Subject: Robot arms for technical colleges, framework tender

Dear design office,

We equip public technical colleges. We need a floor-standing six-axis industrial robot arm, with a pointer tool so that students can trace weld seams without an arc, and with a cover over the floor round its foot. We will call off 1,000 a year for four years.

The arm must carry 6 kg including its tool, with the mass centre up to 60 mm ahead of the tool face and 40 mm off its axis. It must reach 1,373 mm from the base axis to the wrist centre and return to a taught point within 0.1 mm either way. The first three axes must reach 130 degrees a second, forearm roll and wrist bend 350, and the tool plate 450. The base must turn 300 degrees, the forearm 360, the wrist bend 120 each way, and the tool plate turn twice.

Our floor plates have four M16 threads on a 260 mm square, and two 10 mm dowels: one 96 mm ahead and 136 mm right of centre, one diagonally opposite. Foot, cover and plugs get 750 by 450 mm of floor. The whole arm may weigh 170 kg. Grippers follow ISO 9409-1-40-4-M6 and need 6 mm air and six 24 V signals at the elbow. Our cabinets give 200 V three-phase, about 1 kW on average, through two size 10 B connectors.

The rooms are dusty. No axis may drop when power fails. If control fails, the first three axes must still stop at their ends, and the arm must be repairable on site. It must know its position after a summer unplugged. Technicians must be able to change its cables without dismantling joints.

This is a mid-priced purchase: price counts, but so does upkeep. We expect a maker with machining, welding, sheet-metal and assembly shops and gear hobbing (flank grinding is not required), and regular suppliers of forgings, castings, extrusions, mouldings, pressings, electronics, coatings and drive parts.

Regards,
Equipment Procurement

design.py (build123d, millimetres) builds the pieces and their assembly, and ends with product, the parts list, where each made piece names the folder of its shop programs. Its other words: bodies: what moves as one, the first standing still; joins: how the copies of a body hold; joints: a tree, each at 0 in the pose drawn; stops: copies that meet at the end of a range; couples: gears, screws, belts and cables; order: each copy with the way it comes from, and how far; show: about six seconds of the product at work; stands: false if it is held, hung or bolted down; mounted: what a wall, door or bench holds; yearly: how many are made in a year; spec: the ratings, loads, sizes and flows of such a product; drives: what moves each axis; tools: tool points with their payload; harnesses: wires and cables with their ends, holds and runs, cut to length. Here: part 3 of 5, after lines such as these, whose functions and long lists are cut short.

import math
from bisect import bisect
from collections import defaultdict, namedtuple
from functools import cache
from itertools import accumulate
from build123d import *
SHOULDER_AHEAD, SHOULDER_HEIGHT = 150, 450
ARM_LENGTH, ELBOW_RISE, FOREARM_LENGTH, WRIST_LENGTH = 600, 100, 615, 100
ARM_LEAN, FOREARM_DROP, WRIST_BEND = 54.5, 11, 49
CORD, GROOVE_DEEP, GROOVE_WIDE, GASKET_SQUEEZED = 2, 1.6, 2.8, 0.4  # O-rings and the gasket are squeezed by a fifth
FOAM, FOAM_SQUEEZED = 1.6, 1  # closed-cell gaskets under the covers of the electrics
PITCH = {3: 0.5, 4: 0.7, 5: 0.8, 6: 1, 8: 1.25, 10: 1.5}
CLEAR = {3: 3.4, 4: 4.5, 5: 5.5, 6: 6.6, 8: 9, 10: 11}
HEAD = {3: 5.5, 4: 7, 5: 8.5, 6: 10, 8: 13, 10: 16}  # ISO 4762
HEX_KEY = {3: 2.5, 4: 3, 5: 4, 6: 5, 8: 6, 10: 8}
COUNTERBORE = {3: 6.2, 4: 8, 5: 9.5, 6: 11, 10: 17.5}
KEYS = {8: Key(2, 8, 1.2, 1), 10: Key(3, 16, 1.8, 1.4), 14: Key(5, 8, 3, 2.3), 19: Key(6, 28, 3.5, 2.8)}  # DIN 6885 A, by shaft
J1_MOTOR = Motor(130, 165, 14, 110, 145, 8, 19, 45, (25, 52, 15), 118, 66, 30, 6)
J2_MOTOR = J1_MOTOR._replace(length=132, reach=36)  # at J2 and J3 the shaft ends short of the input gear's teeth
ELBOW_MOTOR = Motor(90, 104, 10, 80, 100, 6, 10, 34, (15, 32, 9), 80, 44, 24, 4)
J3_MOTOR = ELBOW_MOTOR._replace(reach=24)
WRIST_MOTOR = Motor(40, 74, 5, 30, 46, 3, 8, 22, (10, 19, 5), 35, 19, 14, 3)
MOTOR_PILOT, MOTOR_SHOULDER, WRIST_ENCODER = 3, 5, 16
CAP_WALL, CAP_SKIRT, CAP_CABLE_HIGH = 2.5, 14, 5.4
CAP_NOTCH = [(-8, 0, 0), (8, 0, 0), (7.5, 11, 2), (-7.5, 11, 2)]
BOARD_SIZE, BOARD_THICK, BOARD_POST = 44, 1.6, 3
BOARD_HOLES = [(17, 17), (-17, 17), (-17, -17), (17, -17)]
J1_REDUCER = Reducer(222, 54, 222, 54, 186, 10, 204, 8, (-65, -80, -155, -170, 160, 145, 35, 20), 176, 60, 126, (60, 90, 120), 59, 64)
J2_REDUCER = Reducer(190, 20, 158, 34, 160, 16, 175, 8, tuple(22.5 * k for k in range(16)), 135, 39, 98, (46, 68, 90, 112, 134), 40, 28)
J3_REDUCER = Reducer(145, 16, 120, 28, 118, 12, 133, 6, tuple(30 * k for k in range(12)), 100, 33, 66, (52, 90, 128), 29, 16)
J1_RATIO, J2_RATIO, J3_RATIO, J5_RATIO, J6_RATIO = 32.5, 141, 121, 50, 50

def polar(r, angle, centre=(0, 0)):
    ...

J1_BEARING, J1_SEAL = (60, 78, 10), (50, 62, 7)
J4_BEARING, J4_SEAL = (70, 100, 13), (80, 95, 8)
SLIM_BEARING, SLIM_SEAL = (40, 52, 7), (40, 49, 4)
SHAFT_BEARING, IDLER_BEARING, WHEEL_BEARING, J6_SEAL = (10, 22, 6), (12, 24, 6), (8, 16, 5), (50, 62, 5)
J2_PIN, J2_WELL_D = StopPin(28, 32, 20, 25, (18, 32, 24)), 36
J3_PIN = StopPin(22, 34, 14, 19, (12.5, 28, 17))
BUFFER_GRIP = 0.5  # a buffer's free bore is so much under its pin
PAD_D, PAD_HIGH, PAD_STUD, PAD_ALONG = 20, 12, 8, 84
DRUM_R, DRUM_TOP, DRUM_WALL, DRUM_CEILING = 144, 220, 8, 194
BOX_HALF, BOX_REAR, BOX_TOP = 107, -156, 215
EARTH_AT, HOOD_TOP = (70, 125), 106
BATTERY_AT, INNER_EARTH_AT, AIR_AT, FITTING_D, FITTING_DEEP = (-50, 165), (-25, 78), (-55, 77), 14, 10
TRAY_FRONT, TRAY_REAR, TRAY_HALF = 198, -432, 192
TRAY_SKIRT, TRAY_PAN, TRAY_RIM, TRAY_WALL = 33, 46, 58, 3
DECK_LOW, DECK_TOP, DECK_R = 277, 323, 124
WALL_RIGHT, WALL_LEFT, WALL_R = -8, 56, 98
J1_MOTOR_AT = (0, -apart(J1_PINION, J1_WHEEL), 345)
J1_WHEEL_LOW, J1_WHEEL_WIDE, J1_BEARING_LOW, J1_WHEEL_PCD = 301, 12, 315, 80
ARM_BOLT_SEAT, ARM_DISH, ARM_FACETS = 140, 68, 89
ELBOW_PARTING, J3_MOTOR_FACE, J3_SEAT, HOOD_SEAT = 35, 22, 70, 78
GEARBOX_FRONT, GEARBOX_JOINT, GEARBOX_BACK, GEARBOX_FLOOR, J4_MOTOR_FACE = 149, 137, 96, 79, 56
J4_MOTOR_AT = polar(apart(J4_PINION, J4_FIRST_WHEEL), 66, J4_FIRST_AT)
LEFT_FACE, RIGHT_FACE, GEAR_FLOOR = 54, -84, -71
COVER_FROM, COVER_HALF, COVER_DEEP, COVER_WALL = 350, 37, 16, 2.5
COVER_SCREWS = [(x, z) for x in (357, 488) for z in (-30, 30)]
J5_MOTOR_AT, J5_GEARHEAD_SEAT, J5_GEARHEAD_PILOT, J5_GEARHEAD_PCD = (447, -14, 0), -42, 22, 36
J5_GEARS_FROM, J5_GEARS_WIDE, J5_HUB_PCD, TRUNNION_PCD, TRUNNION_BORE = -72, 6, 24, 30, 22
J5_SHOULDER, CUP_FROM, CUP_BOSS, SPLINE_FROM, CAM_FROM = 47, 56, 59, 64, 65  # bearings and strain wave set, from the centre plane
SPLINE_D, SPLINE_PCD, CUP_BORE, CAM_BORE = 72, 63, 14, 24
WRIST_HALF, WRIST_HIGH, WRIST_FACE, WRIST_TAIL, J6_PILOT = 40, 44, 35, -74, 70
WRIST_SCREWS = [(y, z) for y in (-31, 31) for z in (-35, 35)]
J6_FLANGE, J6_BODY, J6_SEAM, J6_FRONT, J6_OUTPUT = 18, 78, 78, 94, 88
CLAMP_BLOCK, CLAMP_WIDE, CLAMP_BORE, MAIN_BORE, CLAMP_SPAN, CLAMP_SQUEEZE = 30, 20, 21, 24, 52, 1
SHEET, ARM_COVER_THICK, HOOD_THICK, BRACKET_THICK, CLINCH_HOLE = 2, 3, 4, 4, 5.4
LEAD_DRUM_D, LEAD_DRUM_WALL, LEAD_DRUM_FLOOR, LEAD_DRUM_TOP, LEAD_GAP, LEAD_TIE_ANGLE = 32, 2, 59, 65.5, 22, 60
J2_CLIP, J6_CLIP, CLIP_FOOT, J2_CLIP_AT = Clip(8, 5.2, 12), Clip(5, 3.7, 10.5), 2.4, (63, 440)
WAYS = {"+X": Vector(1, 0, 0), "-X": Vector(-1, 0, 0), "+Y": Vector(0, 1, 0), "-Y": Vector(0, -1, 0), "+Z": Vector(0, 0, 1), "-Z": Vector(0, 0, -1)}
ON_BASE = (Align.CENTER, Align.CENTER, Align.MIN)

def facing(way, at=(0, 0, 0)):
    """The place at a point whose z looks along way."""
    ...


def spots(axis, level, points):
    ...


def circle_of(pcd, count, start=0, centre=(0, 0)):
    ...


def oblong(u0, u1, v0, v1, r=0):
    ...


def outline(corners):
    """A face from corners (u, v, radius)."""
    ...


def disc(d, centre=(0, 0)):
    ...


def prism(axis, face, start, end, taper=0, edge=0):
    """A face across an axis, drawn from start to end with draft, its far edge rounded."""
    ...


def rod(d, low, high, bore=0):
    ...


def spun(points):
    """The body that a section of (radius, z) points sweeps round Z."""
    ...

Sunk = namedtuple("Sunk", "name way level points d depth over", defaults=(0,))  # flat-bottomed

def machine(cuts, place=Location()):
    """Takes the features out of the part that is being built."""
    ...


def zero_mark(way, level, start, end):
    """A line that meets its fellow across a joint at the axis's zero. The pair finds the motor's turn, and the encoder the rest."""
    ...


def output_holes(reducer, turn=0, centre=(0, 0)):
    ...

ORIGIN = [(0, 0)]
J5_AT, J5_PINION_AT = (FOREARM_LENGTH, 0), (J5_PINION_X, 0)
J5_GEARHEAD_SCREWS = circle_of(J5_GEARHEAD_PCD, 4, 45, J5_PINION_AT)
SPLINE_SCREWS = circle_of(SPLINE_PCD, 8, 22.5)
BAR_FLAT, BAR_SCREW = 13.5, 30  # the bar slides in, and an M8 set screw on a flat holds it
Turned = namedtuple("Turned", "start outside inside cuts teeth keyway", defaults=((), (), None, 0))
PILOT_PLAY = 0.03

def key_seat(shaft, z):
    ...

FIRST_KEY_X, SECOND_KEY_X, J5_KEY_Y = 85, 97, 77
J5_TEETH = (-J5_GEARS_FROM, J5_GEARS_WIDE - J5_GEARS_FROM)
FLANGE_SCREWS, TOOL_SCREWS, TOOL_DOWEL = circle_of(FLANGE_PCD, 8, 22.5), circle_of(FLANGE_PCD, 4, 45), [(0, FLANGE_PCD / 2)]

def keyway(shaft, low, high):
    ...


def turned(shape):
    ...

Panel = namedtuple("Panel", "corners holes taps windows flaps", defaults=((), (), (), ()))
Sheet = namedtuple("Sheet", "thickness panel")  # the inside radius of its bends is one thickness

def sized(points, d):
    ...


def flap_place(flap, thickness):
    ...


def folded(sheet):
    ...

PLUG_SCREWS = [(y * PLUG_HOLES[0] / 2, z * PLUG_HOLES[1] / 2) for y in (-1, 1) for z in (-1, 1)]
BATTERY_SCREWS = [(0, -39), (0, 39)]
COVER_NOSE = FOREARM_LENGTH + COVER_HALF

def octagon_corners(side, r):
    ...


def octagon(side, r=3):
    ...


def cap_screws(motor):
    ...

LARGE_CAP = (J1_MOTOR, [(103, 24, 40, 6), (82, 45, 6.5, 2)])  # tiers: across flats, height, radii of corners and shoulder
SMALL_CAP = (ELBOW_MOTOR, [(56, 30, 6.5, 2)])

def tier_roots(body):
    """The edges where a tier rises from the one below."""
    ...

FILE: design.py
def cap_room(motor, tiers):
    """What the core of the mould fills: the hollow and the notch for the encoder cable."""
    with BuildPart() as room:
        for side, high, corner, shoulder in [(motor.side, CAP_SKIRT, 6.5, 2), *tiers]:
            add(prism("Z", octagon(side - 2 * CAP_WALL, corner - CAP_WALL), 0, high - CAP_WALL, 3, max(shoulder - CAP_WALL, 1)))
        fillet(tier_roots(room), 1.5 * CAP_WALL)
        add(prism("X", outline(CAP_NOTCH), motor.side / 2 - 6, motor.side / 2 + 3))
    return room.part


def encoder_cap(motor, tiers):
    with BuildPart() as cap:
        for side, high, corner, shoulder in [(motor.side, CAP_SKIRT, 6.5, 2), *tiers]:
            add(prism("Z", octagon(side, corner), 0, high, 3, shoulder))
        fillet(tier_roots(cap), CAP_WALL / 2)
        add(cap_room(motor, tiers), mode=Mode.SUBTRACT)
        for at in cap_screws(motor):
            add(prism("Z", disc(8.5, at), CAP_SKIRT - 2, 0, 1))
            add(prism("Z", disc(5, at), CAP_SKIRT, 0, 1), mode=Mode.SUBTRACT)
    return cap.part


def make_large_cap():
    return encoder_cap(*LARGE_CAP)


def make_small_cap():
    return encoder_cap(*SMALL_CAP)


def cap_gasket(motor):
    half = BOARD_SIZE / 2 + 2
    return Sheet(FOAM, Panel(octagon_corners(motor.side, 6.5), holes=sized(cap_screws(motor), CLEAR[4]), windows=[oblong(-half, half, -half, half, 3)]))


def make_large_gasket():
    return folded(cap_gasket(J1_MOTOR))


def make_small_gasket():
    return folded(cap_gasket(ELBOW_MOTOR))


def cable_cover_body(inset):
    half, nose = COVER_HALF - inset, COVER_NOSE - inset
    top = LEFT_FACE + COVER_DEEP - inset
    with BuildPart() as body:
        add(prism("Y", outline([(COVER_FROM + inset, -half, 7 - inset), (nose, -half, half - 1), (nose, half, half - 1), (COVER_FROM + inset, half, 7 - inset)]),
                  LEFT_FACE, top, 6, 4 - inset))
        split(bisect_by=Plane(origin=(FOREARM_LENGTH + 12, top, 0), z_dir=(0.45, 1, 0)), keep=Keep.BOTTOM)
        for x, z in COVER_SCREWS:  # scallops for the screw heads
            reach = 20 if x < COVER_FROM + 10 else 5 + inset
            low, high = sorted((z - math.copysign(5 + inset, z), z + math.copysign(20, z)))
            add(prism("Y", outline(oblong(x - reach, x + 5 + inset, low, high, 4 + inset)), LEFT_FACE + COVER_WALL - inset, top + 1, -3), mode=Mode.SUBTRACT)
    return body.part


def make_cable_cover():
    with BuildPart() as cover:
        add(cable_cover_body(0))
        add(cable_cover_body(COVER_WALL), mode=Mode.SUBTRACT)
        for at in COVER_SCREWS:
            add(prism("Y", disc(4.6, at), LEFT_FACE + COVER_WALL, LEFT_FACE, 1), mode=Mode.SUBTRACT)
    return cover.part


TRAY_CABLE_WAY = oblong(-398, -288, -8, 88, 20)  # the plugs pass it, and the cables leave under the rear skirt


def tray_ring(inset, r):
    return outline(oblong(TRAY_REAR + inset, TRAY_FRONT - inset, inset - TRAY_HALF, TRAY_HALF - inset, r))


def tray_body(inset):
    with BuildPart() as body:
        add(prism("Z", tray_ring(inset, 26 - inset), TRAY_SKIRT, TRAY_RIM - inset, 4, 4.5 - inset))
        add(prism("Z", tray_ring(30 - inset, 8 + inset), TRAY_PAN - inset, TRAY_RIM + 1, -25), mode=Mode.SUBTRACT)
    return body.part


def make_floor_tray():
    middle = (TRAY_FRONT + TRAY_REAR) / 2
    ribs = [oblong(x - 2, x + 2, y - 4, y + 4, 1.4) for x in (TRAY_REAR + 34, middle, TRAY_FRONT - 34) for y in (-TRAY_HALF - 1, TRAY_HALF + 1)]
    ribs += [oblong(x - 4, x + 4, y - 2, y + 2, 1.4) for x in (TRAY_REAR - 1, TRAY_FRONT + 1) for y in (34 - TRAY_HALF, 0, TRAY_HALF - 34)]
    with BuildPart() as tray:
        add(tray_body(0))
        add(prism("Z", tray_ring(-6, 32), TRAY_SKIRT, TRAY_SKIRT + TRAY_WALL, 1))
        add([prism("Z", outline(rib), TRAY_SKIRT + 1, TRAY_RIM - 5, 1.5) for rib in ribs])
        add(tray_body(TRAY_WALL), mode=Mode.SUBTRACT)
        with BuildPart():  # the rib that it stands on
            add(prism("Z", tray_ring(35, 14), TRAY_PAN - 1, 0, 0.6))
            add(prism("Z", tray_ring(38, 11), TRAY_PAN - 1, 0, -0.6), mode=Mode.SUBTRACT)
            add(prism("Z", outline(oblong(TRAY_REAR, -300, TRAY_CABLE_WAY[0][1] - 3, TRAY_CABLE_WAY[2][1] + 3)), 0, TRAY_PAN, 1), mode=Mode.SUBTRACT)
        with BuildPart():  # the bead round the pan
            add(prism("Z", tray_ring(18, 18), TRAY_RIM - 1, TRAY_RIM + 2, 10))
            add(prism("Z", tray_ring(22, 14), TRAY_RIM - 1, TRAY_RIM + 2, -10), mode=Mode.SUBTRACT)
        for x, y, _ in oblong(TRAY_REAR + 17, TRAY_FRONT - 17, 17 - TRAY_HALF, TRAY_HALF - 17):
            add(prism("Z", disc(6, (x, y)), TRAY_RIM, TRAY_RIM - TRAY_WALL, 2), mode=Mode.SUBTRACT)
        socket_way = outline(oblong(BOX_REAR - 50, 0, -88, 92, 6))  # unplugged, the tray lifts past the sockets and bares the floor bolts
        for opening in (disc(2 * DRUM_R + 0.6), outline(oblong(BOX_REAR - 13, 0, -BOX_HALF - 1, BOX_HALF + 1, 3)), socket_way, outline(TRAY_CABLE_WAY)):
            add(prism("Z", opening, TRAY_PAN, TRAY_PAN - TRAY_WALL, 2), mode=Mode.SUBTRACT)
    return tray.part


def make_encoder_board():
    return folded(Sheet(BOARD_THICK, Panel(oblong(-BOARD_SIZE / 2, BOARD_SIZE / 2, -BOARD_SIZE / 2, BOARD_SIZE / 2), holes=sized(BOARD_HOLES, 3.2))))


# ================================================================ bought parts
@cache
def make_screw(d, length):
    r, head = d / 2, HEAD[d] / 2
    with BuildPart() as screw:
        add(spun([(0, -length), (r - 0.4, -length), (r, 0.4 - length), (r, 0), (head, 0), (head, 0.9 * d), (head - 0.1 * d, d), (0, d)]))
        with BuildSketch(Plane.XY.offset(d)):
            RegularPolygon(HEX_KEY[d] / 2, 6, major_radius=False)
        extrude(amount=-0.55 * d, mode=Mode.SUBTRACT)
    return screw.part


def make_button_screw():
    with BuildPart() as screw:
        with BuildSketch(Plane.XZ):
            with BuildLine():
                Polyline((1.9, 2.75), (0, 2.75), (0, -10), (2, -10), (2.5, -9.5), (2.5, 0), (4.75, 0), (4.75, 0.4))
                RadiusArc((1.9, 2.75), (4.75, 0.4), 5)
            make_face()
        revolve(axis=Axis.Z)
        with BuildSketch(Plane.XY.offset(2.75)):
            RegularPolygon(1.5, 6, major_radius=False)
        extrude(amount=-2, mode=Mode.SUBTRACT)
    return screw.part


def make_set_screw(d, length):
    with BuildPart() as screw:
        add(spun([(0, -length), (d / 2 - 0.6, -length), (d / 2, 0.6 - length), (d / 2, 0), (0, 0)]))
        with BuildSketch():
            RegularPolygon(d / 4, 6, major_radius=False)
        extrude(amount=-0.4 * d, mode=Mode.SUBTRACT)
    return screw.part


def make_clinch_nut():
    return spun([(2, -0.9), (CLINCH_HOLE / 2, -0.9), (CLINCH_HOLE / 2, 0), (3.95, 0), (3.95, 2), (2, 2)])


def make_washer(bore, outside, thick):
    with BuildPart() as washer:
        Cylinder(outside / 2, thick, align=ON_BASE)
        fillet(washer.edges().filter_by(GeomType.CIRCLE).sort_by(Axis.Z)[-1], 0.2 * thick)
        Hole(bore / 2)
    return washer.part


def make_dowel(d, length):
    r, nose = d / 2, d / 10
    return spun([(0, 0), (r - nose, 0), (r, nose), (r, length - nose), (r - nose, length), (0, length)])


def make_ring(bore, outside, length):
    return rod(outside, 0, length, bore)


def make_buffer(bore, outside, length):
    return make_ring(bore - BUFFER_GRIP, outside, length)


def make_wrist_pad():
    with BuildPart() as pad:
        add([prism("Z", disc(PAD_D), 0, PAD_HIGH, edge=1.5), rod(6, -PAD_STUD, 0)])
    return pad.part


def make_key(shaft):
    key = KEYS[shaft]
    with BuildPart() as part:
        with BuildSketch():
            SlotOverall(key.length, key.width)
        extrude(amount=key.width)
        chamfer(part.faces().filter_by(Plane.XY).edges(), 0.3 if key.width > 4 else 0.2)
    return part.part

def make_grease_nipple():
    with BuildPart() as nipple:
        add(spun([(0, -5.5), (2.4, -5.5), (3, -4.9), (3, 3), (2.45, 4.4), (2.45, 5.8), (3.25, 6.8), (3.25, 7.9), (1.6, 10.5), (1, 10.5), (1, 10), (0, 10)]))
        with BuildSketch():
            RegularPolygon(3.5, 6, major_radius=False, rotation=30)
        extrude(amount=3)
        with Locations((0, 0, 9.6)):
            Sphere(0.9)
        add(rod(2.5, -5.5, 3), mode=Mode.SUBTRACT)
    return nipple.part


ROLLER_PITCH, ROLLER_D = 84.2, 4.9


def make_crossed_outer_ring(bore, outside, width):
    p, h, c, r, edge = ROLLER_PITCH / 2 + 0.25, 0.707 * ROLLER_D, width / 2, outside / 2, width / 20
    seam = [(r, 0.48 * width), (r - 0.4, 0.48 * width), (r - 0.4, 0.52 * width), (r, 0.52 * width)]
    return spun([(p, 0), (r - edge, 0), (r, edge), *seam, (r, width - edge), (r - edge, width), (p, width), (p, c + h), (p + h, c), (p, c - h)])


def make_crossed_inner_ring(bore, outside, width):
    """The row of crossed rollers is a ridge on this ring."""
    p, h, c, r, edge = ROLLER_PITCH / 2, 0.707 * ROLLER_D, width / 2, bore / 2, width / 20
    ridge = [(p - 0.25, c - h), (p, c - h), (p + h, c), (p, c + h), (p - 0.25, c + h)]
    return spun([(r + edge, 0), (p - 0.25, 0), *ridge, (p - 0.25, width), (r + edge, width), (r, width - edge), (r, edge)])


def make_inner_ring(bore, outside, width):
    r, rim = bore / 2, bore / 2 + 0.16 * (outside - bore)
    return spun([(r + 0.3, 0), (rim, 0), (rim, width), (r + 0.3, width), (r, width - 0.3), (r, 0.3)])


def make_outer_ring(bore, outside, width):
    """The outer ring with its rolling parts and shields."""
    r, lip, rim = outside / 2, outside / 2 - 0.14 * (outside - bore), bore / 2 + 0.16 * (outside - bore) + 0.03
    return spun([(rim, 0.4), (lip, 0.4), (lip, 0), (r - 0.3, 0), (r, 0.3), (r, width - 0.3), (r - 0.3, width), (lip, width), (lip, width - 0.4), (rim, width - 0.4)])


def make_seal(bore, outside, width):
    """A lip seal; its open side looks to +Z."""
    shape = [(0.9, 0), (1, 0.1), (1, 0.9), (0.9, 1), (0.72, 1), (0.72, 0.3), (0.35, 0.3), (0.35, 0.95), (0.2, 0.95), (0, 0.72), (0.18, 0.3), (0.18, 0)]
    return spun([((bore + a * (outside - bore)) / 2, b * width) for a, b in shape])


def make_o_ring(bore):
    with BuildPart() as ring:
        Torus((bore + CORD) / 2, CORD / 2)
    return ring.part


def pins(points, d, low, high):
    return [Pos(*p) * rod(d, low, high) for p in points]


# ---------------------------------------------------------------- servo motors: z = 0 is the flange, the shaft looks up
def motor_room(motor):
    """Where the room for brake and stator starts and ends."""
    return motor.bearing[2] + 2 - motor.length, -motor.bearing[2] - 3


def has_cap(motor):
    """The four large motors carry an encoder board under a cap; the wrist's come with their encoders."""
    return motor is not WRIST_MOTOR


def motor_key_z(motor):
    return motor.reach - 3 - KEYS[motor.shaft].length / 2


def motor_rear(motor):
    return Pos(0, 0, -motor.length) * Rot(180, 0, 0)


def make_motor_frame(motor):
    journal, outside, width = motor.bearing
    low, high = motor_room(motor)
    half = motor.side / 2
    with BuildPart() as frame:
        with BuildSketch():
            Rectangle(motor.side, motor.side)
            Circle(0.64 * motor.side + 1, mode=Mode.INTERSECT)
        extrude(amount=-motor.flange)
        add(prism("Z", octagon(motor.side, half / 10), -motor.flange, -motor.length))
        add(pins(circle_of(motor.pcd, 4, 45), HEAD[motor.screw] + 1.5, -motor.length, -motor.flange), mode=Mode.SUBTRACT)
        add(pins(circle_of(motor.pcd, 4, 45), CLEAR[motor.screw], -motor.flange, 0), mode=Mode.SUBTRACT)
        add(rod(motor.pilot - PILOT_PLAY, 0, MOTOR_PILOT))
        add([rod(motor.stator, low, high), rod(outside, low - width, high + width), rod(journal + 1, -motor.length, 0), rod(journal + 7, -2, MOTOR_PILOT)], mode=Mode.SUBTRACT)
        if has_cap(motor):
            add([motor_rear(motor) * p for p in pins(BOARD_HOLES, 6.5, 0, BOARD_POST)])
            add([motor_rear(motor) * p for p in pins(BOARD_HOLES, 3, -1.95, BOARD_POST) + pins(cap_screws(motor), 4, -9, 0)], mode=Mode.SUBTRACT)
    return frame.part


def make_motor_stator(motor):
    low, high = motor_room(motor)
    low, r, gap, turns = low + motor.brake + 1, motor.stator / 2, motor.rotor / 2 + 0.6, motor.side / 12
    return spun([(gap + 1, low), (r - 2, low), (r - 2, low + turns), (r, low + turns), (r, high - turns), (r - 2, high - turns), (r - 2, high - 1), (gap + 1, high - 1),
                 (gap, high - turns), (gap, low + turns)])


def make_motor_rotor(motor):
    low, high = motor_room(motor)
    turns = motor.side / 12
    with BuildPart() as rotor:
        add(rod(motor.bearing[0] - 0.06, 1 - motor.length, MOTOR_SHOULDER))
        add(spun([(0, 0), (motor.shaft / 2 - 0.01, 0), (motor.shaft / 2 - 0.01, motor.reach - 0.5), (motor.shaft / 2 - 0.5, motor.reach), (0, motor.reach)]))
        add(rod(motor.rotor, low + motor.brake + 1 + turns, high - turns))  # magnets
        add(rod(0.7 * motor.stator, low + motor.brake - 6, low + motor.brake - 3))  # brake disc
        machine([key_seat(motor.shaft, motor_key_z(motor))])
        if has_cap(motor):
            add(rod(8, -0.8 - motor.length, 2 - motor.length))  # encoder magnet
        add(rod(motor.end_screw, motor.reach - 2.5 * motor.end_screw, motor.reach), mode=Mode.SUBTRACT)
    return rotor.part


def make_motor_brake(motor):
    low = motor_room(motor)[0]
    with BuildPart() as brake:
        add(rod(0.9 * motor.stator, low, low + motor.brake, motor.bearing[0] + 3))
        add(rod(0.7 * motor.stator + 2, low + motor.brake - 6.2, low + motor.brake - 2.8), mode=Mode.SUBTRACT)
    return brake.part


def make_motor_bearing(motor):
    return rod(motor.bearing[1], 0, motor.bearing[2], motor.bearing[0])


def make_motor_seal(motor):
    return make_seal(motor.bearing[0] - 0.7, motor.bearing[0] + 7.2, 4)


def make_motor_socket():
    """An angled M17 receptacle that can be turned on its foot; its mouth looks along +Y."""
    with BuildPart() as socket:
        add(prism("Z", disc(25), 0, 23, edge=4))
        add(facing("+Y", (0, 0, 13)) * rod(17, 0, 25))
    return socket.part


def make_wrist_encoder():
    return prism("Z", octagon(WRIST_MOTOR.side - 2), 0, WRIST_ENCODER, 2, 2)


# ---------------------------------------------------------------- cycloidal reducers
DISC_GAP = 1


def reducer_levels(reducer):
    """The rear of the carrier, the two sides of the pair of discs, and the two sides of the spur gears."""
    rear = -reducer.spigot_length
    return rear, rear + 11, reducer.output - 21, rear - 7, rear - 1


def reducer_bore(reducer):
    return reducer.sun - 3 if reducer is J1_REDUCER else reducer.sun + 6


def carrier_posts(reducer, grow, low, high):
    r = reducer.out_pcd / 2
    with BuildPart() as posts:
        with BuildSketch(Plane.XY.offset(low)):
            for half in (0, 180):
                SlotArc(Edge.make_three_point_arc(*[polar(r, a + half) for a in (60, 90, 120)]), 0.12 * reducer.carrier + grow)
        extrude(amount=high - low)
    return posts.part


def make_reducer_case(reducer):
    r, spigot, rear = reducer.d / 2, (reducer.spigot - PILOT_PLAY) / 2, -reducer.spigot_length
    inner, groove = reducer.carrier / 2 + 0.1, rear / 2
    nose = [(reducer.body / 2, reducer.flange), (reducer.body / 2, reducer.length)] if reducer.body < reducer.d else []
    with BuildPart() as case:
        add(spun([(inner, rear), (spigot - 1, rear), (spigot, rear + 1), (spigot, groove - 1.4), (spigot - 1.6, groove - 1.4), (spigot - 1.6, groove + 1.4),
                  (spigot, groove + 1.4), (spigot, 0), (r, 0), (r, reducer.flange - 1), (r - 1, reducer.flange), *nose, (inner, reducer.length)]))
        holes = [polar(reducer.pcd / 2, a) for a in reducer.angles]
        add(pins(holes, CLEAR[reducer.screw], 0, reducer.flange) if nose else pins(holes, reducer.screw, 0, 20), mode=Mode.SUBTRACT)
    return case.part


def make_reducer_carrier(reducer):
    rear, low, high, *_ = reducer_levels(reducer)
    with BuildPart() as carrier:
        add(rod(reducer.carrier - PILOT_PLAY, rear, reducer.output, reducer_bore(reducer)))
        add([rod(reducer.d, low, high), rod(reducer.d, low - 8, high + 8, reducer.carrier - 14)], mode=Mode.SUBTRACT)
        add(carrier_posts(reducer, 0, low, high))
        add(pins(circle_of(2 * reducer.crank, 2), 0.1 * reducer.carrier, rear, high + 8), mode=Mode.SUBTRACT)
        if reducer is J1_REDUCER:
            add(pins(output_holes(reducer), CLEAR[10], rear, reducer.output) + pins(output_holes(reducer), COUNTERBORE[10], rear, rear + 10), mode=Mode.SUBTRACT)
        else:
            add(pins(output_holes(reducer), 10, reducer.output - 21, reducer.output), mode=Mode.SUBTRACT)
    return carrier.part


def make_reducer_bearing(reducer):
    return rod(reducer.carrier + 0.14, 0, 8, reducer.carrier - 14)


def make_reducer_disc(reducer):
    _, low, high, *_ = reducer_levels(reducer)
    thick, r = (high - low - DISC_GAP) / 2, reducer.carrier / 2 - 1.5
    with BuildPart() as cycloid:
        with BuildSketch():
            with Locations((1, 0)):
                Circle(r)
                with PolarLocations(r, 39):
                    Circle(r / 22, mode=Mode.SUBTRACT)
            Circle(reducer_bore(reducer) / 2 + 2, mode=Mode.SUBTRACT)
            with PolarLocations(reducer.crank, 2):
                Circle(0.09 * reducer.carrier, mode=Mode.SUBTRACT)
        extrude(amount=thick)
        add(carrier_posts(reducer, 5, 0, thick), mode=Mode.SUBTRACT)
    return cycloid.part


def make_reducer_crank(reducer):
    _, low, high, gear_low, gear_high = reducer_levels(reducer)
    with BuildPart() as crank:
        add(rod(0.1 * reducer.carrier, gear_low, high + 8))
        add(rod(0.18 * reducer.carrier, low, high))
        add(rod(2 * reducer.crank - reducer.sun - 1, gear_low, gear_high))
    return crank.part


INPUT_STUB = 12


def make_input_gear(reducer, motor):
    """A keyed sleeve on the motor's shaft; the teeth are on the stub beyond it, which only the draw screw passes."""
    end = motor.reach + INPUT_STUB
    with BuildPart() as gear:
        add(turned(Turned(MOTOR_SHOULDER, [(reducer.sun + 6, motor.reach + 4), (reducer.sun, end)], [(motor.shaft, motor.reach + 0.5), (CLEAR[motor.end_screw], end)])))
        add(keyway(motor.shaft, MOTOR_SHOULDER, motor.reach - 2), mode=Mode.SUBTRACT)
    return gear.part


def make_input_sleeve():
    top = J1_BEARING_LOW + J1_BEARING[2]
    steps = [(60.9, 288), (J1_REDUCER.sun, 295), (92, J1_WHEEL_LOW), (66 - PILOT_PLAY, J1_BEARING_LOW), (J1_BEARING[0], top)]
    return turned(Turned(277, steps, [(53, top)], [Sunk("wheel screws", "+Z", J1_WHEEL_LOW, circle_of(J1_WHEEL_PCD, 6), 5, 6)]))


# ---------------------------------------------------------------- wrist gearing
def make_gearhead_case():
    x, y, _ = J5_MOTOR_AT
    motor_face = facing("+X", J5_MOTOR_AT)
    with BuildPart() as case:
        add(prism("X", outline(oblong(y - 20, y + 20, -20, 20, 1)), x, x + 48))
        add(prism("Y", disc(43, J5_PINION_AT), y - 18, J5_GEARHEAD_SEAT))
        add(prism("Y", disc(J5_GEARHEAD_PILOT - PILOT_PLAY, J5_PINION_AT), J5_GEARHEAD_SEAT, GEAR_FLOOR + 2))
        add([motor_face * p for p in (rod(WRIST_MOTOR.pilot, 0, 4), rod(15.7, 0, 30.1), *pins(circle_of(WRIST_MOTOR.pcd, 4, 45), 3, 0, 7))], mode=Mode.SUBTRACT)
        add([prism("Y", disc(36, J5_PINION_AT), -30, -21.5), prism("Y", disc(12.06, J5_PINION_AT), GEAR_FLOOR, -29)], mode=Mode.SUBTRACT)
        add([prism("Y", disc(4, at), J5_GEARHEAD_SEAT, J5_GEARHEAD_SEAT + 8) for at in J5_GEARHEAD_SCREWS], mode=Mode.SUBTRACT)
    return case.part


def make_gearhead_input():
    return turned(Turned(MOTOR_SHOULDER, [(15.6, 30)], [(8, 30)], keyway=8))


def make_gearhead_output():
    return turned(Turned(22, [(34, 29.5), (12, J5_TEETH[0]), (8.02, J5_TEETH[1] + 4.5)], cuts=[key_seat(8, J5_KEY_Y)]))


def make_bend_spline():
    with BuildPart() as ring:
        add(rod(SPLINE_D - PILOT_PLAY, SPLINE_FROM, -GEAR_FLOOR, 52))
        add(pins(SPLINE_SCREWS, CLEAR[3], SPLINE_FROM, -GEAR_FLOOR) + pins(SPLINE_SCREWS, COUNTERBORE[3], -GEAR_FLOOR - 3, -GEAR_FLOOR), mode=Mode.SUBTRACT)
    return ring.part


def make_bend_flexspline():
    with BuildPart() as cup:
        add(spun([(CUP_BORE / 2, CUP_FROM), (17, CUP_FROM), (17, CUP_FROM + 1), (25.5, CUP_FROM + 1), (25.5, SPLINE_FROM - 1), (25.9, SPLINE_FROM), (25.9, -GEAR_FLOOR),
                  (25, -GEAR_FLOOR), (25, CUP_FROM + 1.5), (17, CUP_FROM + 1.5), (17, CUP_BOSS), (CUP_BORE / 2, CUP_BOSS)]))
        add(pins(circle_of(J5_HUB_PCD, 6), CLEAR[5], CUP_FROM, CUP_BOSS), mode=Mode.SUBTRACT)
    return cup.part


def make_bend_generator():
    return rod(49.9, CAM_FROM, -GEAR_FLOOR, CAM_BORE)


def make_wave_case():
    rear = WRIST_FACE - 3
    with BuildPart() as case:
        add(prism("Z", outline(oblong(-WRIST_HALF, WRIST_HALF, -WRIST_HIGH, WRIST_HIGH, 5)), WRIST_FACE, WRIST_FACE + J6_FLANGE, edge=1.5))
        add(prism("Z", disc(J6_BODY), WRIST_FACE, J6_FRONT, edge=1))
        add(rod(J6_PILOT - PILOT_PLAY, rear, WRIST_FACE))
        add([rod(WRIST_MOTOR.pilot, rear, 44), rod(45.5, 44, 56), rod(52, 56, 70), rod(66, 70, 84), rod(J6_SEAL[1], 84, J6_FRONT)], mode=Mode.SUBTRACT)
        add(pins(WRIST_SCREWS, CLEAR[5], WRIST_FACE, J6_FRONT) + pins(circle_of(WRIST_MOTOR.pcd, 4, 45), 3, rear, rear + 7), mode=Mode.SUBTRACT)
        add(rod(J6_BODY + 1, J6_SEAM, J6_SEAM + 1, J6_BODY - 1.6), mode=Mode.SUBTRACT)  # the seam of the bearing's ring, and the sockets of its set screws
        add([lift(J6_SEAM + 5, turn) * facing("+X") * rod(3, J6_BODY / 2 - 1.5, J6_BODY) for turn in range(15, 360, 30)], mode=Mode.SUBTRACT)
        machine([zero_mark("+X", WRIST_HALF, (0, WRIST_FACE + 3), (0, WRIST_FACE + 14)), zero_mark("+Z", J6_FRONT, (0, 33), (0, 37))])
    return case.part


J6_SHAFT_END = WRIST_FACE - 3 + WRIST_MOTOR.reach
J6_SCREW_SEAT = J6_SHAFT_END + 4


def make_wave_generator():
    """A screw draws its hub against the end of the motor's shaft."""
    with BuildPart() as generator:
        add(turned(Turned(37.5, [(18, 46), (42.9, 54.5), (16, J6_SCREW_SEAT)], [(8, J6_SHAFT_END), (CLEAR[3], J6_SCREW_SEAT)])))
        add(keyway(8, 37.5, J6_SHAFT_END - 2), mode=Mode.SUBTRACT)
    return generator.part


def make_flexspline():
    return spun([(21.5, 46), (22.5, 46), (22.5, 56), (22, 57), (22, 70), (5, 70), (5, 66), (13, 66), (14, 69), (21.5, 69)])


def make_wave_output():
    return turned(Turned(70, [(48, J6_OUTPUT), (20 - PILOT_PLAY, J6_OUTPUT + 3)], [(8, J6_OUTPUT + 3)], [Sunk("flange screws", "+Z", J6_OUTPUT, FLANGE_SCREWS, 3, 8)]))


def make_wave_bearing():
    return rod(66, 70, 84, 48.06)


# ---------------------------------------------------------------- electrical parts
def make_panel_socket():
    with BuildPart() as socket:
        add(prism("Z", outline(oblong(-46.5, 46.5, -21.5, 21.5, 4)), 0, 4))
        add(prism("Z", outline(oblong(-36.5, 36.5, -21.5, 21.5, 4)), 4, 28))
        add(pins(PLUG_SCREWS, CLEAR[4], 0, 4), mode=Mode.SUBTRACT)
    return socket.part


def make_socket_insert():
    return prism("Z", outline(oblong(-29, 29, -16, 16, 2)), 0, -10)


def make_plug_hood():
    with BuildPart() as hood:
        add(prism("Z", outline(oblong(-36.5, 36.5, -21.5, 21.5, 8)), 28, 84, 2, 5))
        with BuildSketch(Plane.XY.offset(84)):
            RegularPolygon(15, 6, major_radius=False)
        extrude(amount=9)
        add(prism("Z", disc(27), 93, HOOD_TOP, edge=4))
    return hood.part


def make_plug_lever():
    return prism("Y", outline([(36.5, 12, 0), (46, 12, 4), (52, 40, 3), (46, 42, 2), (41, 27, 2), (36.5, 27, 0)]), -11, 11)


def make_battery_case():
    with BuildPart() as case:
        add(prism("Z", outline(oblong(-32, 32, -34, 34, 4)), 0, 20, edge=2))
        add(prism("Z", outline(oblong(-8, 8, -44, 44, 4)), 0, 5.5))
        add(rod(18, -6, 0))
        add(pins(BATTERY_SCREWS, CLEAR[4], 0, 6), mode=Mode.SUBTRACT)
    return case.part


def bulkhead(nose, bores):
    """A part that goes through a sheet, with its collar on z = 0."""
    with BuildPart() as part:
        with BuildSketch():
            RegularPolygon(8.5, 6, major_radius=False)
        extrude(amount=4)
        add([rod(FITTING_D, -FITTING_DEEP, 0), nose])
        add(bores, mode=Mode.SUBTRACT)
    return part.part


def make_air_fitting():
    return bulkhead(prism("Z", disc(14), 4, 13, edge=0.8), [rod(6, 3, 13), rod(3, -FITTING_DEEP, 3)])


def make_hand_socket():
    """It is put through the sheet from behind, so that it stays on its cable."""
    return bulkhead(prism("Z", disc(12), 4, FITTING_DEEP - HOOD_THICK, edge=0.8), rod(11, -FITTING_DEEP, -1))


def make_bulkhead_nut():
    with BuildPart() as nut:
        with BuildSketch():
            RegularPolygon(8.5, 6, major_radius=False)
            Circle(FITTING_D / 2, mode=Mode.SUBTRACT)
        extrude(amount=3)
    return nut.part


def make_cap_grommet():
    """It sits in the notch of a cap, whose outer face is x = 0"""
    with BuildPart() as grommet:
        add(prism("X", outline(CAP_NOTCH), -5, 2))
        add([prism("X", outline(oblong(-9.5, 9.5, 0, 10)), *span) for span in ((-5, -3.1), (0, 2))])
        add(prism("X", disc(4.7, (0, CAP_CABLE_HIGH)), -5, 2), mode=Mode.SUBTRACT)
    return grommet.part


def make_p_clip(bore, high, reach):
    """A P-clip along X, with its screw at y = reach"""
    with BuildPart() as clip:
        add([prism("X", disc(2 * high - 0.2, (0, high)), -5, 5), prism("Z", outline(oblong(-5, 5, -1, reach + 5)), 0, CLIP_FOOT)])
        add([prism("X", disc(bore, (0, high)), -5, 5), *pins([(0, reach)], CLEAR[4], 0, CLIP_FOOT)], mode=Mode.SUBTRACT)
    return clip.part


def make_clamp_cushion(bore):
    half = CLAMP_BLOCK / 2
    with BuildPart() as cushion:
        add(prism("Y", outline(oblong(-half, half, -CLAMP_BLOCK, CLAMP_SQUEEZE, SHEET)), -CLAMP_WIDE / 2, CLAMP_WIDE / 2))
        add(prism("Y", disc(bore, (0, -half)), -CLAMP_WIDE, CLAMP_WIDE), mode=Mode.SUBTRACT)
    return cushion.part


# ================================================================ the frames of the links
BASE = Rot(0, 0, -90)
ARM = BASE * Pos(SHOULDER_AHEAD, 0, SHOULDER_HEIGHT) * Rot(0, -ARM_LEAN, 0)
ELBOW = ARM * Pos(0, 0, ARM_LENGTH) * Rot(0, ARM_LEAN + FOREARM_DROP, 0) * Pos(0, 0, ELBOW_RISE)
WRIST = ELBOW * Pos(FOREARM_LENGTH, 0, 0) * Rot(0, WRIST_BEND, 0)
TOOL = WRIST * Pos(WRIST_LENGTH, 0, 0)
J1 = BASE * facing("-Z", (0, 0, DECK_LOW))
J2 = BASE * facing("+Y", (SHOULDER_AHEAD, WALL_LEFT, SHOULDER_HEIGHT))
J3 = ELBOW * facing("+Y", (0, J3_SEAT, -ELBOW_RISE))
J4 = ELBOW * facing("+X")
J5 = WRIST * facing("-Y")
J6 = WRIST * facing("+X")
DRUM = WRIST * facing("+Y") * Rot(0, 0, -LEAD_TIE_ANGLE)
MOTOR_PLACES = {
    "J1": BASE * facing("-Z", J1_MOTOR_AT) * Rot(0, 0, 180),
    "J2": BASE * facing("+Y", (SHOULDER_AHEAD, WALL_RIGHT, SHOULDER_HEIGHT)) * Rot(0, 0, 90),
    "J3": ELBOW * facing("+Y", (0, J3_MOTOR_FACE, -ELBOW_RISE)) * Rot(0, 0, 180),
    "J4": ELBOW * facing("+X", (J4_MOTOR_FACE, *J4_MOTOR_AT)) * Rot(0, 0, -90),
    "J5": ELBOW * facing("+X", J5_MOTOR_AT),
    "J6": J6 * Pos(0, 0, WRIST_FACE - 3) * Rot(0, 0, 90),
}


def point(place, x=0, y=0, z=0):
    return [round(v, 4) for v in (place * Pos(x, y, z)).position]


def heading(place, way="+Z"):
    return [round(v, 7) for v in (place * Pos(WAYS[way])).position - place.position]


def toward(place, x, y, z):
    return [round(v, 5) for v in ((place * Pos(x, y, z)).position - place.position).normalized()]


def wire_end(by, place, at, out, row="+X", **more):
    return {"by": by, "at": point(place, *at), "out": toward(place, *out), "row": heading(place, row), **more}


def lift(z, turn=0):
    return Pos(0, 0, z) * Rot(0, 0, turn)


def meshed(turn, driver, at, follower, to):
    """How far a gear is turned so that it meshes with one that is turned by turn."""
    toward = math.degrees(math.atan2(to[1] - at[1], to[0] - at[0]))
    return toward + 180 + (180 + (toward - turn) * driver.count) / follower.count


# ================================================================ parts list
YELLOW, RED, BLACK = "#f7d90c paint", "#d8202a plastic", "#161616 paint"
pieces = {}


def made(material, finish, *names):
    for name in names:
        pieces[name] = {"folder": name.lower().replace(" ", "_"), "material": material, "finish": finish}


def bought(name, sold_as, material, finish, grams, threads=()):
    pieces[name] = {"bought": sold_as, "material": material, "finish": finish, "grams": grams, **({"threads": list(threads)} if threads else {})}


def tapped(place, points, d, start, end):
    return [{"male": False, "d": d, "pitch": PITCH[d], "from": point(place, *p, start), "to": point(place, *p, end)} for p in points]


made("cast iron", YELLOW, "Pedestal", "Turret")
made("aluminium A356", YELLOW, "Upper arm", "Elbow housing", "Gearbox cover", "Forearm", "Wrist housing", "Tool head")
made("case-hardening steel 16MnCr5", "steel", "Centre wheel", "Swivel pinion", "Roll pinion", "First wheel", "First shaft", "Second wheel", "Second shaft", "Roll wheel",
     "Sprung wheel", "Bend pinion", "Idler", "Bend wheel")
made("alloy steel 42CrMo4", "steel", "Spindle", "Idler pin", "Trunnion", "Bend hub")
made("spring steel", "steel", "Wheel spring")
made("alloy steel 42CrMo4", YELLOW, "Stop dog")
made("structural steel S355", YELLOW, "Stop post", "Shoulder stop", "Elbow stop")
made("steel C45", "blackened steel", "Cable pipe", "Tool flange", "Bearing ring", "Wheel collar")
made("aluminium 6061-T6", "aluminium", "Tool adapter", "Tool neck", "Tool bar")
made("aluminium 6061-T6", YELLOW, "Tool sleeve")
made("acetal (POM)", RED, "Nozzle")
made("acetal (POM)", "black plastic", "Lead drum")
made("stainless steel 420", "stainless steel", "Pointer rod")
made("mild steel S235", YELLOW, "Connector panel")
made("structural steel S355", YELLOW, "Turret bracket", "Arm cover", "Elbow hood")
made("steel DC01", YELLOW, "Clamp strap")
made("steel DC01", "zinc steel", "Cable tongue", "Wire bridge")
made("aluminium 5052-H32", YELLOW, "Gear cover")
made("rubber NBR", "black rubber", "Gear gasket")
made("PC-ABS", RED, "Large cap", "Small cap")
made("aluminium A380", YELLOW, "Cable cover")
made("foam", "black rubber", "Cover gasket", "Large gasket", "Small gasket")
made("PP", "#85868e plastic", "Floor tray")
made("FR4", "green", "Encoder board")

HERE = Location()
MOTORS = {"J1 motor": (J1_MOTOR, "2.2 kW, 8 N m at stall, 4000 rpm", 11500), "J2 motor": (J2_MOTOR, "1.7 kW, 6 N m at stall, 4000 rpm", 9000),
          "J3 motor": (J3_MOTOR, "0.7 kW, 2 N m at stall, 4500 rpm, short shaft", 3400), "Elbow motor": (ELBOW_MOTOR, "0.7 kW, 2 N m at stall, 4500 rpm", 3400),
          "Wrist motor": (WRIST_MOTOR, "150 W, 0.48 N m at stall, 5000 rpm", 560)}
for kind, (motor, rating, grams) in MOTORS.items():
    sold_as = f"AC servo motor {motor.side} mm, 200 V, {rating}, with 24 V spring brake"
    holes = tapped(motor_rear(motor), BOARD_HOLES, 3, BOARD_POST, -1.95) + tapped(motor_rear(motor), cap_screws(motor), 4, 0, -9)
    bought(f"{kind} frame", sold_as, "aluminium", BLACK, 0.18 * grams, has_cap(motor) and holes)
    bought(f"{kind} stator", sold_as, "laminated steel, copper", "copper", 0.4 * grams)
    bought(f"{kind} rotor", sold_as, "steel, magnets", "steel", 0.23 * grams,
           tapped(HERE, ORIGIN, motor.end_screw, motor.reach, motor.reach - 2.5 * motor.end_screw))
    bought(f"{kind} brake", sold_as, "steel", "zinc steel", (0.16 if has_cap(motor) else 0.1) * grams)
    bought(f"{kind} bearing", sold_as, "bearing steel", "steel", 0.012 * grams)
    bought(f"{kind} seal", sold_as, "rubber NBR", "black rubber", 2)
    if has_cap(motor):
        bought(f"{kind} socket", sold_as, "zinc", BLACK, 45)
    else:
        bought(f"{kind} encoder", sold_as, "PBT-GF30", RED, 25)

REDUCERS = {"J1": (J1_REDUCER, f"hollow cycloidal reducer, size 50, {J1_RATIO} to 1, 490 N m", 14600),
            "J2": (J2_REDUCER, f"cycloidal reducer, size 60, {J2_RATIO} to 1, 600 N m", 8900),
            "J3": (J3_REDUCER, f"cycloidal reducer, size 25, {J3_RATIO} to 1, 245 N m", 4200)}
for axis, (reducer, sold_as, grams) in REDUCERS.items():
    hollow = reducer is J1_REDUCER
    bought(f"{axis} reducer case", sold_as, "alloy steel", BLACK, 0.38 * grams, hollow and tapped(HERE, [polar(reducer.pcd / 2, a) for a in reducer.angles], 8, 0, 20))
    bought(f"{axis} reducer carrier", sold_as, "alloy steel", "blackened steel", 0.33 * grams,
           not hollow and tapped(HERE, output_holes(reducer), 10, reducer.output, reducer.output - 21))
    bought(f"{axis} reducer main bearing", sold_as, "bearing steel", "steel", 0.02 * grams)
    bought(f"{axis} reducer disc", sold_as, "bearing steel", "steel", {"J1": 0.06, "J2": 0.06, "J3": 0.045}[axis] * grams)
    bought(f"{axis} reducer crank", sold_as, "alloy steel", "steel", 0.024 * grams)
    bought(f"{axis} reducer input", sold_as, "alloy steel", "steel", (0.033 if hollow else 0.007) * grams,
           hollow and tapped(HERE, circle_of(J1_WHEEL_PCD, 6), 5, J1_WHEEL_LOW, J1_WHEEL_LOW - 6))

GEARHEAD = "right-angle spiral bevel gearbox 40 mm, 1 to 1, 2 N m"
bought("J5 gearhead case", GEARHEAD, "aluminium", BLACK, 190, tapped(facing("+X", J5_MOTOR_AT), circle_of(WRIST_MOTOR.pcd, 4, 45), 3, 0, 7)
       + tapped(facing("-Y"), J5_GEARHEAD_SCREWS, 4, -J5_GEARHEAD_SEAT, -J5_GEARHEAD_SEAT - 8))
bought("J5 gearhead input", GEARHEAD, "alloy steel", "steel", 15)
bought("J5 gearhead output", GEARHEAD, "alloy steel", "steel", 85)
BEND_WAVE = f"strain wave reducer, short cup set 20, {J5_RATIO} to 1, 22 N m"
bought("J5 circular spline", BEND_WAVE, "alloy steel", "steel", 98)
bought("J5 flexspline", BEND_WAVE, "alloy steel", "steel", 30)
bought("J5 wave generator", BEND_WAVE, "bearing steel", "steel", 60)
WAVE = f"strain wave reducer, unit 17 with crossed roller bearing, {J6_RATIO} to 1, 16 N m"
bought("J6 reducer case", WAVE, "aluminium, steel spline", BLACK, 620, tapped(HERE, circle_of(WRIST_MOTOR.pcd, 4, 45), 3, WRIST_FACE - 3, WRIST_FACE + 4))
bought("J6 wave generator", WAVE, "alloy steel", "steel", 90)
bought("J6 flexspline", WAVE, "alloy steel", "steel", 40)
bought("J6 reducer output", WAVE, "bearing steel", "steel", 250, tapped(HERE, FLANGE_SCREWS, 3, J6_OUTPUT, J6_OUTPUT - 8)
       + tapped(HERE, ORIGIN, 8, J6_OUTPUT + 3, J6_OUTPUT - 8))
bought("J6 output bearing", WAVE, "bearing steel", "steel", 160)

BEARINGS = {"J1 bearing": (J1_BEARING, "thin section bearing 60 x 78 x 10, radial, open, 11.4 kN", 103),
            "J4 bearing": (J4_BEARING, "crossed roller bearing 70 x 100 x 13, split outer ring, 27.7 kN", 350),
            "Slim bearing": (SLIM_BEARING, "thin section bearing 40 x 52 x 7, radial, C3, 3.4 kN", 32),
            "Shaft bearing": (SHAFT_BEARING, "BEARING 6900", 10), "Idler bearing": (IDLER_BEARING, "BEARING 6901", 11),
            "Wheel bearing": (WHEEL_BEARING, "miniature ball bearing 8 x 16 x 5, shielded, C3, 1.25 kN", 4)}
for kind, (_, sold_as, grams) in BEARINGS.items():
    bought(f"{kind} outer ring", sold_as, "bearing steel", "steel", 0.65 * grams)
    bought(f"{kind} inner ring", sold_as, "bearing steel", "steel", 0.35 * grams)
for kind, size, form, grams in (("J1 seal", J1_SEAL, "AS", 15), ("J4 seal", J4_SEAL, "A", 32), ("Slim seal", SLIM_SEAL, "A", 5), ("J6 seal", J6_SEAL, "A", 9)):
    bought(kind, "rotary shaft seal {} x {} x {}, type {}, nbr".format(*size, form), "rubber NBR", "black rubber", grams)
for shaft, key in KEYS.items():
    bought(f"Key {key.width}", f"parallel key DIN6885 A {key.width} x {key.width} x {key.length}, steel C45", "steel C45", "steel", round(key.width ** 2 * key.length / 133.5, 2))
END_WASHERS = {6: (6.4, 25, 1.5), 4: (4.3, 16, 1.2), 3: (3.2, 10, 0.8)}
for d, size in END_WASHERS.items():
    bought(f"End washer M{d}", f"large or penny washer M{d}, {size[1]} x {size[2]}, zinc steel", "mild steel", "zinc steel", {6: 5.4, 4: 1.76, 3: 0.44}[d])
ARM_WASHER, SEALING_RING, LOCK_WASHERS = (10.5, 18, 1.6), (5, 9, 1), {5: (5.3, 10, 1), 4: (4.3, 8, 0.8)}
for d, size in LOCK_WASHERS.items():
    bought(f"Lock washer M{d}", f"serrated lock washer DIN 6798 A {size[0]}", "spring steel", "zinc steel", {5: 0.3, 4: 0.15}[d])
bought("Arm washer", "hardened small washer M10, 10.5 x 18 x 1.6, 300 HV", "alloy steel", "blackened steel", 2.1)
bought("Sealing ring", "copper sealing ring DIN 7603 A 5 x 9 x 1", "copper", "copper", 0.4)
pieces["Clinch nut"] = {"bought": "CLINCH M4"}
pieces["Dowel"] = {"bought": "ISO2338 6x16"}
pieces["Small dowel"] = {"bought": "ISO2338 4x10"}
pieces["Bar screw"] = {"bought": f"ISO4026 M8x{BAR_SCREW}", "finish": "blackened steel"}
bought("Bearing shim", "shim ring 49 x 52, from a set of 0.1 to 0.9 in steps of 0.02", "spring steel", "steel", 0.9)
for name, size, grams in (("Shoulder buffer", J2_PIN.buffer, 16), ("Elbow buffer", J3_PIN.buffer, 10)):
    bought(name, f"urethane buffer sleeve {size[0] - BUFFER_GRIP} x {size[1]} x {size[2]}, 95 Shore A", "polyurethane rubber", "#f7d90c plastic", grams)
bought("Wrist pad", f"urethane stop buffer {PAD_D} x {PAD_HIGH}, 85 Shore A, on a steel plate with an M6 x {PAD_STUD} stud", "polyurethane rubber", "black rubber", 9,
       [{"male": True, "d": 6, "pitch": PITCH[6], "from": [0, 0, 0], "to": [0, 0, -PAD_STUD]}])
bought("Lead clip", f"nylon P-clip for a {J6_CLIP.bore} mm bundle, M4", "PA6", "black plastic", 0.7)
bought("Turret clip", f"nylon P-clip for an {J2_CLIP.bore} mm bundle, M4", "PA6", "black plastic", 0.85)
pieces["Button screw"] = {"bought": "ISO7380 M5x10", "finish": "stainless steel"}
bought("Grease nipple", "grease nipple M6, DIN 71412 A, straight", "zinc steel", "zinc steel", 3.1, [{"male": True, "d": 6, "pitch": 1, "from": [0, 0, -5.5], "to": [0, 0, 0]}])
CONNECTOR = "heavy-duty connector set, size 10 B, 250 V 10 A, 42 contacts and earth for power or 51 for signals"
bought("Panel socket", CONNECTOR, "aluminium", "#8a8c92 paint", 110)
bought("Socket insert", CONNECTOR, "PC", "grey plastic", 60)
bought("Plug hood", CONNECTOR, "aluminium", "#8a8c92 paint", 230)
bought("Plug latch", CONNECTOR, "stainless steel", "stainless steel", 15)
FITTING_THREAD = {"d": FITTING_D, "pitch": 1, "from": [0, 0, 0]}
bought("Air fitting", "bulkhead push-in union for 6 mm hose, M14 x 1", "brass", "nickel", 20, [{**FITTING_THREAD, "male": True, "to": [0, 0, -FITTING_DEEP]}])
bought("Hand socket", "M12 panel socket for rear mounting, 8 pins, 30 V 2 A, M14 x 1 body", "brass", "nickel", 16, [{**FITTING_THREAD, "male": True, "to": [0, 0, -FITTING_DEEP]}])
bought("Bulkhead nut", "thin bulkhead nut M14 x 1, 17 across", "brass", "nickel", 2.3, [{**FITTING_THREAD, "male": False, "to": [0, 0, 3]}])
bought("Battery case", "panel battery case with lid, 0.5 A resettable fuse and 4 x AA alkaline cells, 6 V", "ABS", "black plastic", 135)
bought("Cap grommet", "slit rubber edge grommet for a 16 x 11 notch, cable 4.5 to 5", "rubber NBR", "black rubber", 1.5)
for name, bore in (("Clamp cushion", CLAMP_BORE), ("Main cushion", MAIN_BORE)):
    bought(name, f"slit rubber cable clamp insert {CLAMP_BLOCK} x {CLAMP_BLOCK} x {CLAMP_WIDE}, bore {bore}", "rubber NBR", "black rubber", 12)

# ================================================================ putting it together
places, bodies, joins, clamps, motor_ends, earths = defaultdict(list), defaultdict(list), [], {}, {}, {}


def copy(piece, body, place):
    places[piece].append(place)
    bodies[body].append(f"{piece}-{len(places[piece])}")
    return bodies[body][-1]


def step(names, place, way, travel):
    return {"put": names, "from": heading(place, way), "travel": travel}


def by_way_of(straight, place, *moves):
    """The same step along several straight moves, from its place outward."""
    return {"put": straight["put"], "path": [[round(b - a, 4) for a, b in zip(point(place), point(place, *move))] for move in moves]}


def fit(piece, body, place, way="+Z", travel=60, pressed_in=None):
    """One copy and its step; it comes from way, in its own frame."""
    name = copy(piece, body, place)
    if pressed_in:
        joins.append([name, pressed_in, "press"])
    return step([name], place, way, travel)


def group(name, steps, place, way, travel):
    return [{"group": name, "steps": steps}, step([f"@{name}"], place, way, travel)]


def screws(body, place, way, level, points, d, length, beyond=2):
    piece = f"Screw M{d}x{length}"
    pieces[piece] = {"bought": f"ISO4762 M{d}x{length}", "finish": "blackened steel"}
    return step([copy(piece, body, place * facing(way, at)) for at in spots(way[1], level, points)], place, way, length + beyond)


def plugs(body, place, way, level, points, d):
    piece = f"Grease plug M{d}"
    pieces[piece] = {"bought": f"ISO4026 M{d}x{d}", "finish": "blackened steel"}
    return step([copy(piece, body, place * facing(way, at)) for at in spots(way[1], level, points)], place, way, d + 4)


def washers(piece, body, place, way, level, points):
    return step([copy(piece, body, place * facing(way, at)) for at in spots(way[1], level, points)], place, way, 12)


def o_ring(bore, body, place, way="+Z"):
    pieces[f"O-ring {bore}"] = {"bought": f"ORING {bore}x{CORD}"}
    return fit(f"O-ring {bore}", body, place, way)


def motor_ring(axis, motor, body):
    return o_ring(motor.pilot - 2 * CORD, body, MOTOR_PLACES[axis] * lift(MOTOR_PILOT + GROOVE_DEEP / 2), "-Z")


def arm_bolts(points, length):
    return [washers("Arm washer", "upper arm", ARM, "+Y", ARM_BOLT_SEAT, points), screws("upper arm", ARM, "+Y", ARM_BOLT_SEAT + ARM_WASHER[2], points, 10, length)]


def bearing(kind, place, way, outer, inner, travel=40):
    """outer and inner are (body, the copy that this ring is pressed to); a ring that slides into its seat has None."""
    names = [copy(f"{kind} {ring} ring", body, place) for ring, (body, _) in (("outer", outer), ("inner", inner))]
    joins.extend([name, seat, "press"] for name, (_, seat) in zip(names, (outer, inner)) if seat)
    return step(names, place, way, travel)


def stop_steps(joint, body, seat, casting, join):
    """A stop pin in its seat, and the buffer that is stretched over it."""
    pin = fit(f"{joint} stop", body, seat, travel=70)
    joins.append([*pin["put"], casting, join])
    return [pin, fit(f"{joint} buffer", body, seat, pressed_in=pin["put"][0])]


def locked_screws(body, place, way, level, points, d, length, terminal=0):
    """Screws on serrated washers, which bite through paint and plating; a terminal may lie between washer and head."""
    heads = level + int(way[0] + "1") * (LOCK_WASHERS[d][2] + terminal)
    return [washers(f"Lock washer M{d}", body, place, way, level, points), screws(body, place, way, heads, points, d, length)]


def earth_screw(name, body, place, way, level, at, d, length, out):
    """A screw that clamps a ring terminal on a serrated washer; the wire leaves along out."""
    steps = locked_screws(body, place, way, level, [at], d, length, terminal=1)
    seat = spots(way[1], level + int(way[0] + "1") * LOCK_WASHERS[d][2], [at])
    earths[name] = wire_end(f"ring M{d}", place, *seat, out, way, on=steps[-1]["put"][0])
    return steps


def key_in(shaft, body, place, z):
    return fit(f"Key {KEYS[shaft].width}", body, place * facing("+X", (shaft / 2 - KEYS[shaft].in_shaft, 0, z)) * lift(0, 90), travel=10)

def motor_steps(axis, kind, body, turn=0, socket=0, notch=0):
    """A motor with its key, and with its encoder board, gasket and grommet where it has them; turn, socket and notch clock the rotor, the receptacle and the encoder parts."""
    motor, place, rotor = MOTORS[kind][0], MOTOR_PLACES[axis], f"{axis} rotor"
    low, high = motor_room(motor)
    rear = place * motor_rear(motor) * lift(0, notch)
    unit = [*[copy(f"{kind} {part}", body, place) for part in ("frame", "stator", "brake")], copy(f"{kind} rotor", rotor, place * lift(0, turn)),
            *[copy(f"{kind} bearing", body, place * lift(z)) for z in (low - motor.bearing[2], high)], copy(f"{kind} seal", body, place * lift(-2))]
    key = key_in(motor.shaft, rotor, place * lift(0, turn), motor_key_z(motor))
    if not has_cap(motor):
        return [{"put": [*unit, copy(f"{kind} encoder", body, rear)]}, key]
    foot = place * Pos(motor.side / 2, 0, 20 - motor.length) * Rot(socket, 90, 0)
    unit.append(copy(f"{kind} socket", body, foot))
    board = fit("Encoder board", body, rear * lift(BOARD_POST))
    motor_ends[f"{axis} power"] = {"on": unit[-1], "by": "M17 6", "at": point(foot, 0, 25, 13), "out": heading(foot, "+Y"), "row": heading(foot, "+X"), "fitted_in_place": True,
                                   "keyed": f"insert coding {axis[1]}"}
    motor_ends[f"{axis} encoder"] = {"board": board["put"][0], "ref": "J1"}
    gasket = fit("Large gasket" if motor.side > 100 else "Small gasket", body, rear, travel=20)
    grommet = fit("Cap grommet", body, rear * Pos(motor.side / 2, 0, FOAM_SQUEEZED), travel=20)
    clamps[f"{axis} grommet"] = {"by": grommet["put"][0], "at": point(rear, motor.side / 2 - 1.5, 0, FOAM_SQUEEZED + CAP_CABLE_HIGH), "along": heading(rear, "+X")}
    return [{"put": unit}, key, gasket, board, screws(body, rear, "+Z", BOARD_POST + BOARD_THICK, BOARD_HOLES, 3, 6), grommet]


def cap_steps(axis, kind, body, notch=0):
    motor = MOTORS[kind][0]
    rear = MOTOR_PLACES[axis] * motor_rear(motor) * lift(FOAM_SQUEEZED, notch)
    return [fit("Large cap" if motor.side > 100 else "Small cap", body, rear, travel=20), screws(body, rear, "+Z", CAP_SKIRT, cap_screws(motor), 4, 20, 40)]


def end_screw(axis, motor):
    """The washer and screw that hold a pinion on its motor's shaft."""
    place, d = MOTOR_PLACES[axis] * lift(motor.reach + 0.5), motor.end_screw
    return [fit(f"End washer M{d}", f"{axis} rotor", place, travel=20), screws(f"{axis} rotor", place, "+Z", END_WASHERS[d][2], ORIGIN, d, {6: 12, 4: 10}[d])]


def draw_screw(axis, motor, length):
    """The screw that holds an input gear on its motor's shaft; it goes in through the reducer's bore."""
    return screws(f"{axis} rotor", MOTOR_PLACES[axis], "+Z", motor.reach + INPUT_STUB, ORIGIN, motor.end_screw, length, 60)


def reducer_steps(axis, case_body, case, carrier_body, carrier, input_body, input_place):
    reducer = REDUCERS[axis][0]
    rear, low, high, *_ = reducer_levels(reducer)
    unit = [copy(f"{axis} reducer case", case_body, case), copy(f"{axis} reducer carrier", carrier_body, carrier), copy(f"{axis} reducer input", input_body, input_place),
            *[copy(f"{axis} reducer main bearing", carrier_body, carrier * lift(z)) for z in (low - 8, high)],
            *[copy(f"{axis} reducer disc", carrier_body, carrier * lift(z, turn)) for z, turn in ((low, 0), ((low + high + DISC_GAP) / 2, 180))],
            *[copy(f"{axis} reducer crank", carrier_body, carrier * Pos(side * reducer.crank, 0)) for side in (-1, 1)]]
    return [{"put": unit}, o_ring(reducer.spigot - 2 * CORD, case_body, case * lift(rear / 2), "-Z")]


def clamp_steps(name, body, seat, length, insert="Clamp cushion"):
    """Two screws draw a strap down to its seat, and it squeezes the slit cushion round the harness."""
    place = seat * lift(CLAMP_BLOCK)
    cushion = fit(insert, body, place, "+Y", 30)
    clamps[name] = {"by": cushion["put"][0], "at": point(place, z=-CLAMP_BLOCK / 2), "along": heading(place, "+Y")}
    strap = fit("Clamp strap", body, place, "+Y", 30)
    joins.append([*cushion["put"], *strap["put"], "clamp"])
    return [cushion, strap, screws(body, seat, "+Z", SHEET, circle_of(CLAMP_SPAN, 2), 4, length)]


def flap_clamp_steps(name, body, sheet, thickness, flap, insert="Clamp cushion"):
    """The nuts that are clinched behind the flap of a sheet, in one step, and then its clamp."""
    (u0, v0, _), (u1, v1, _), *_ = flap.panel.holes
    back = places[sheet][0] * flap_place(flap, thickness) * Pos((u0 + u1) / 2, (v0 + v1) / 2) * lift(0, math.degrees(math.atan2(v1 - v0, u1 - u0)))
    nuts = [copy("Clinch nut", body, back * facing("-Z", (*at, 0))) for at in circle_of(CLAMP_SPAN, 2)]
    joins.extend([nut, f"{sheet}-1", "press"] for nut in nuts)
    return [step(nuts, back, "-Z", 8), *clamp_steps(name, body, back * lift(thickness), 8 if thickness < 4 else 10, insert)]
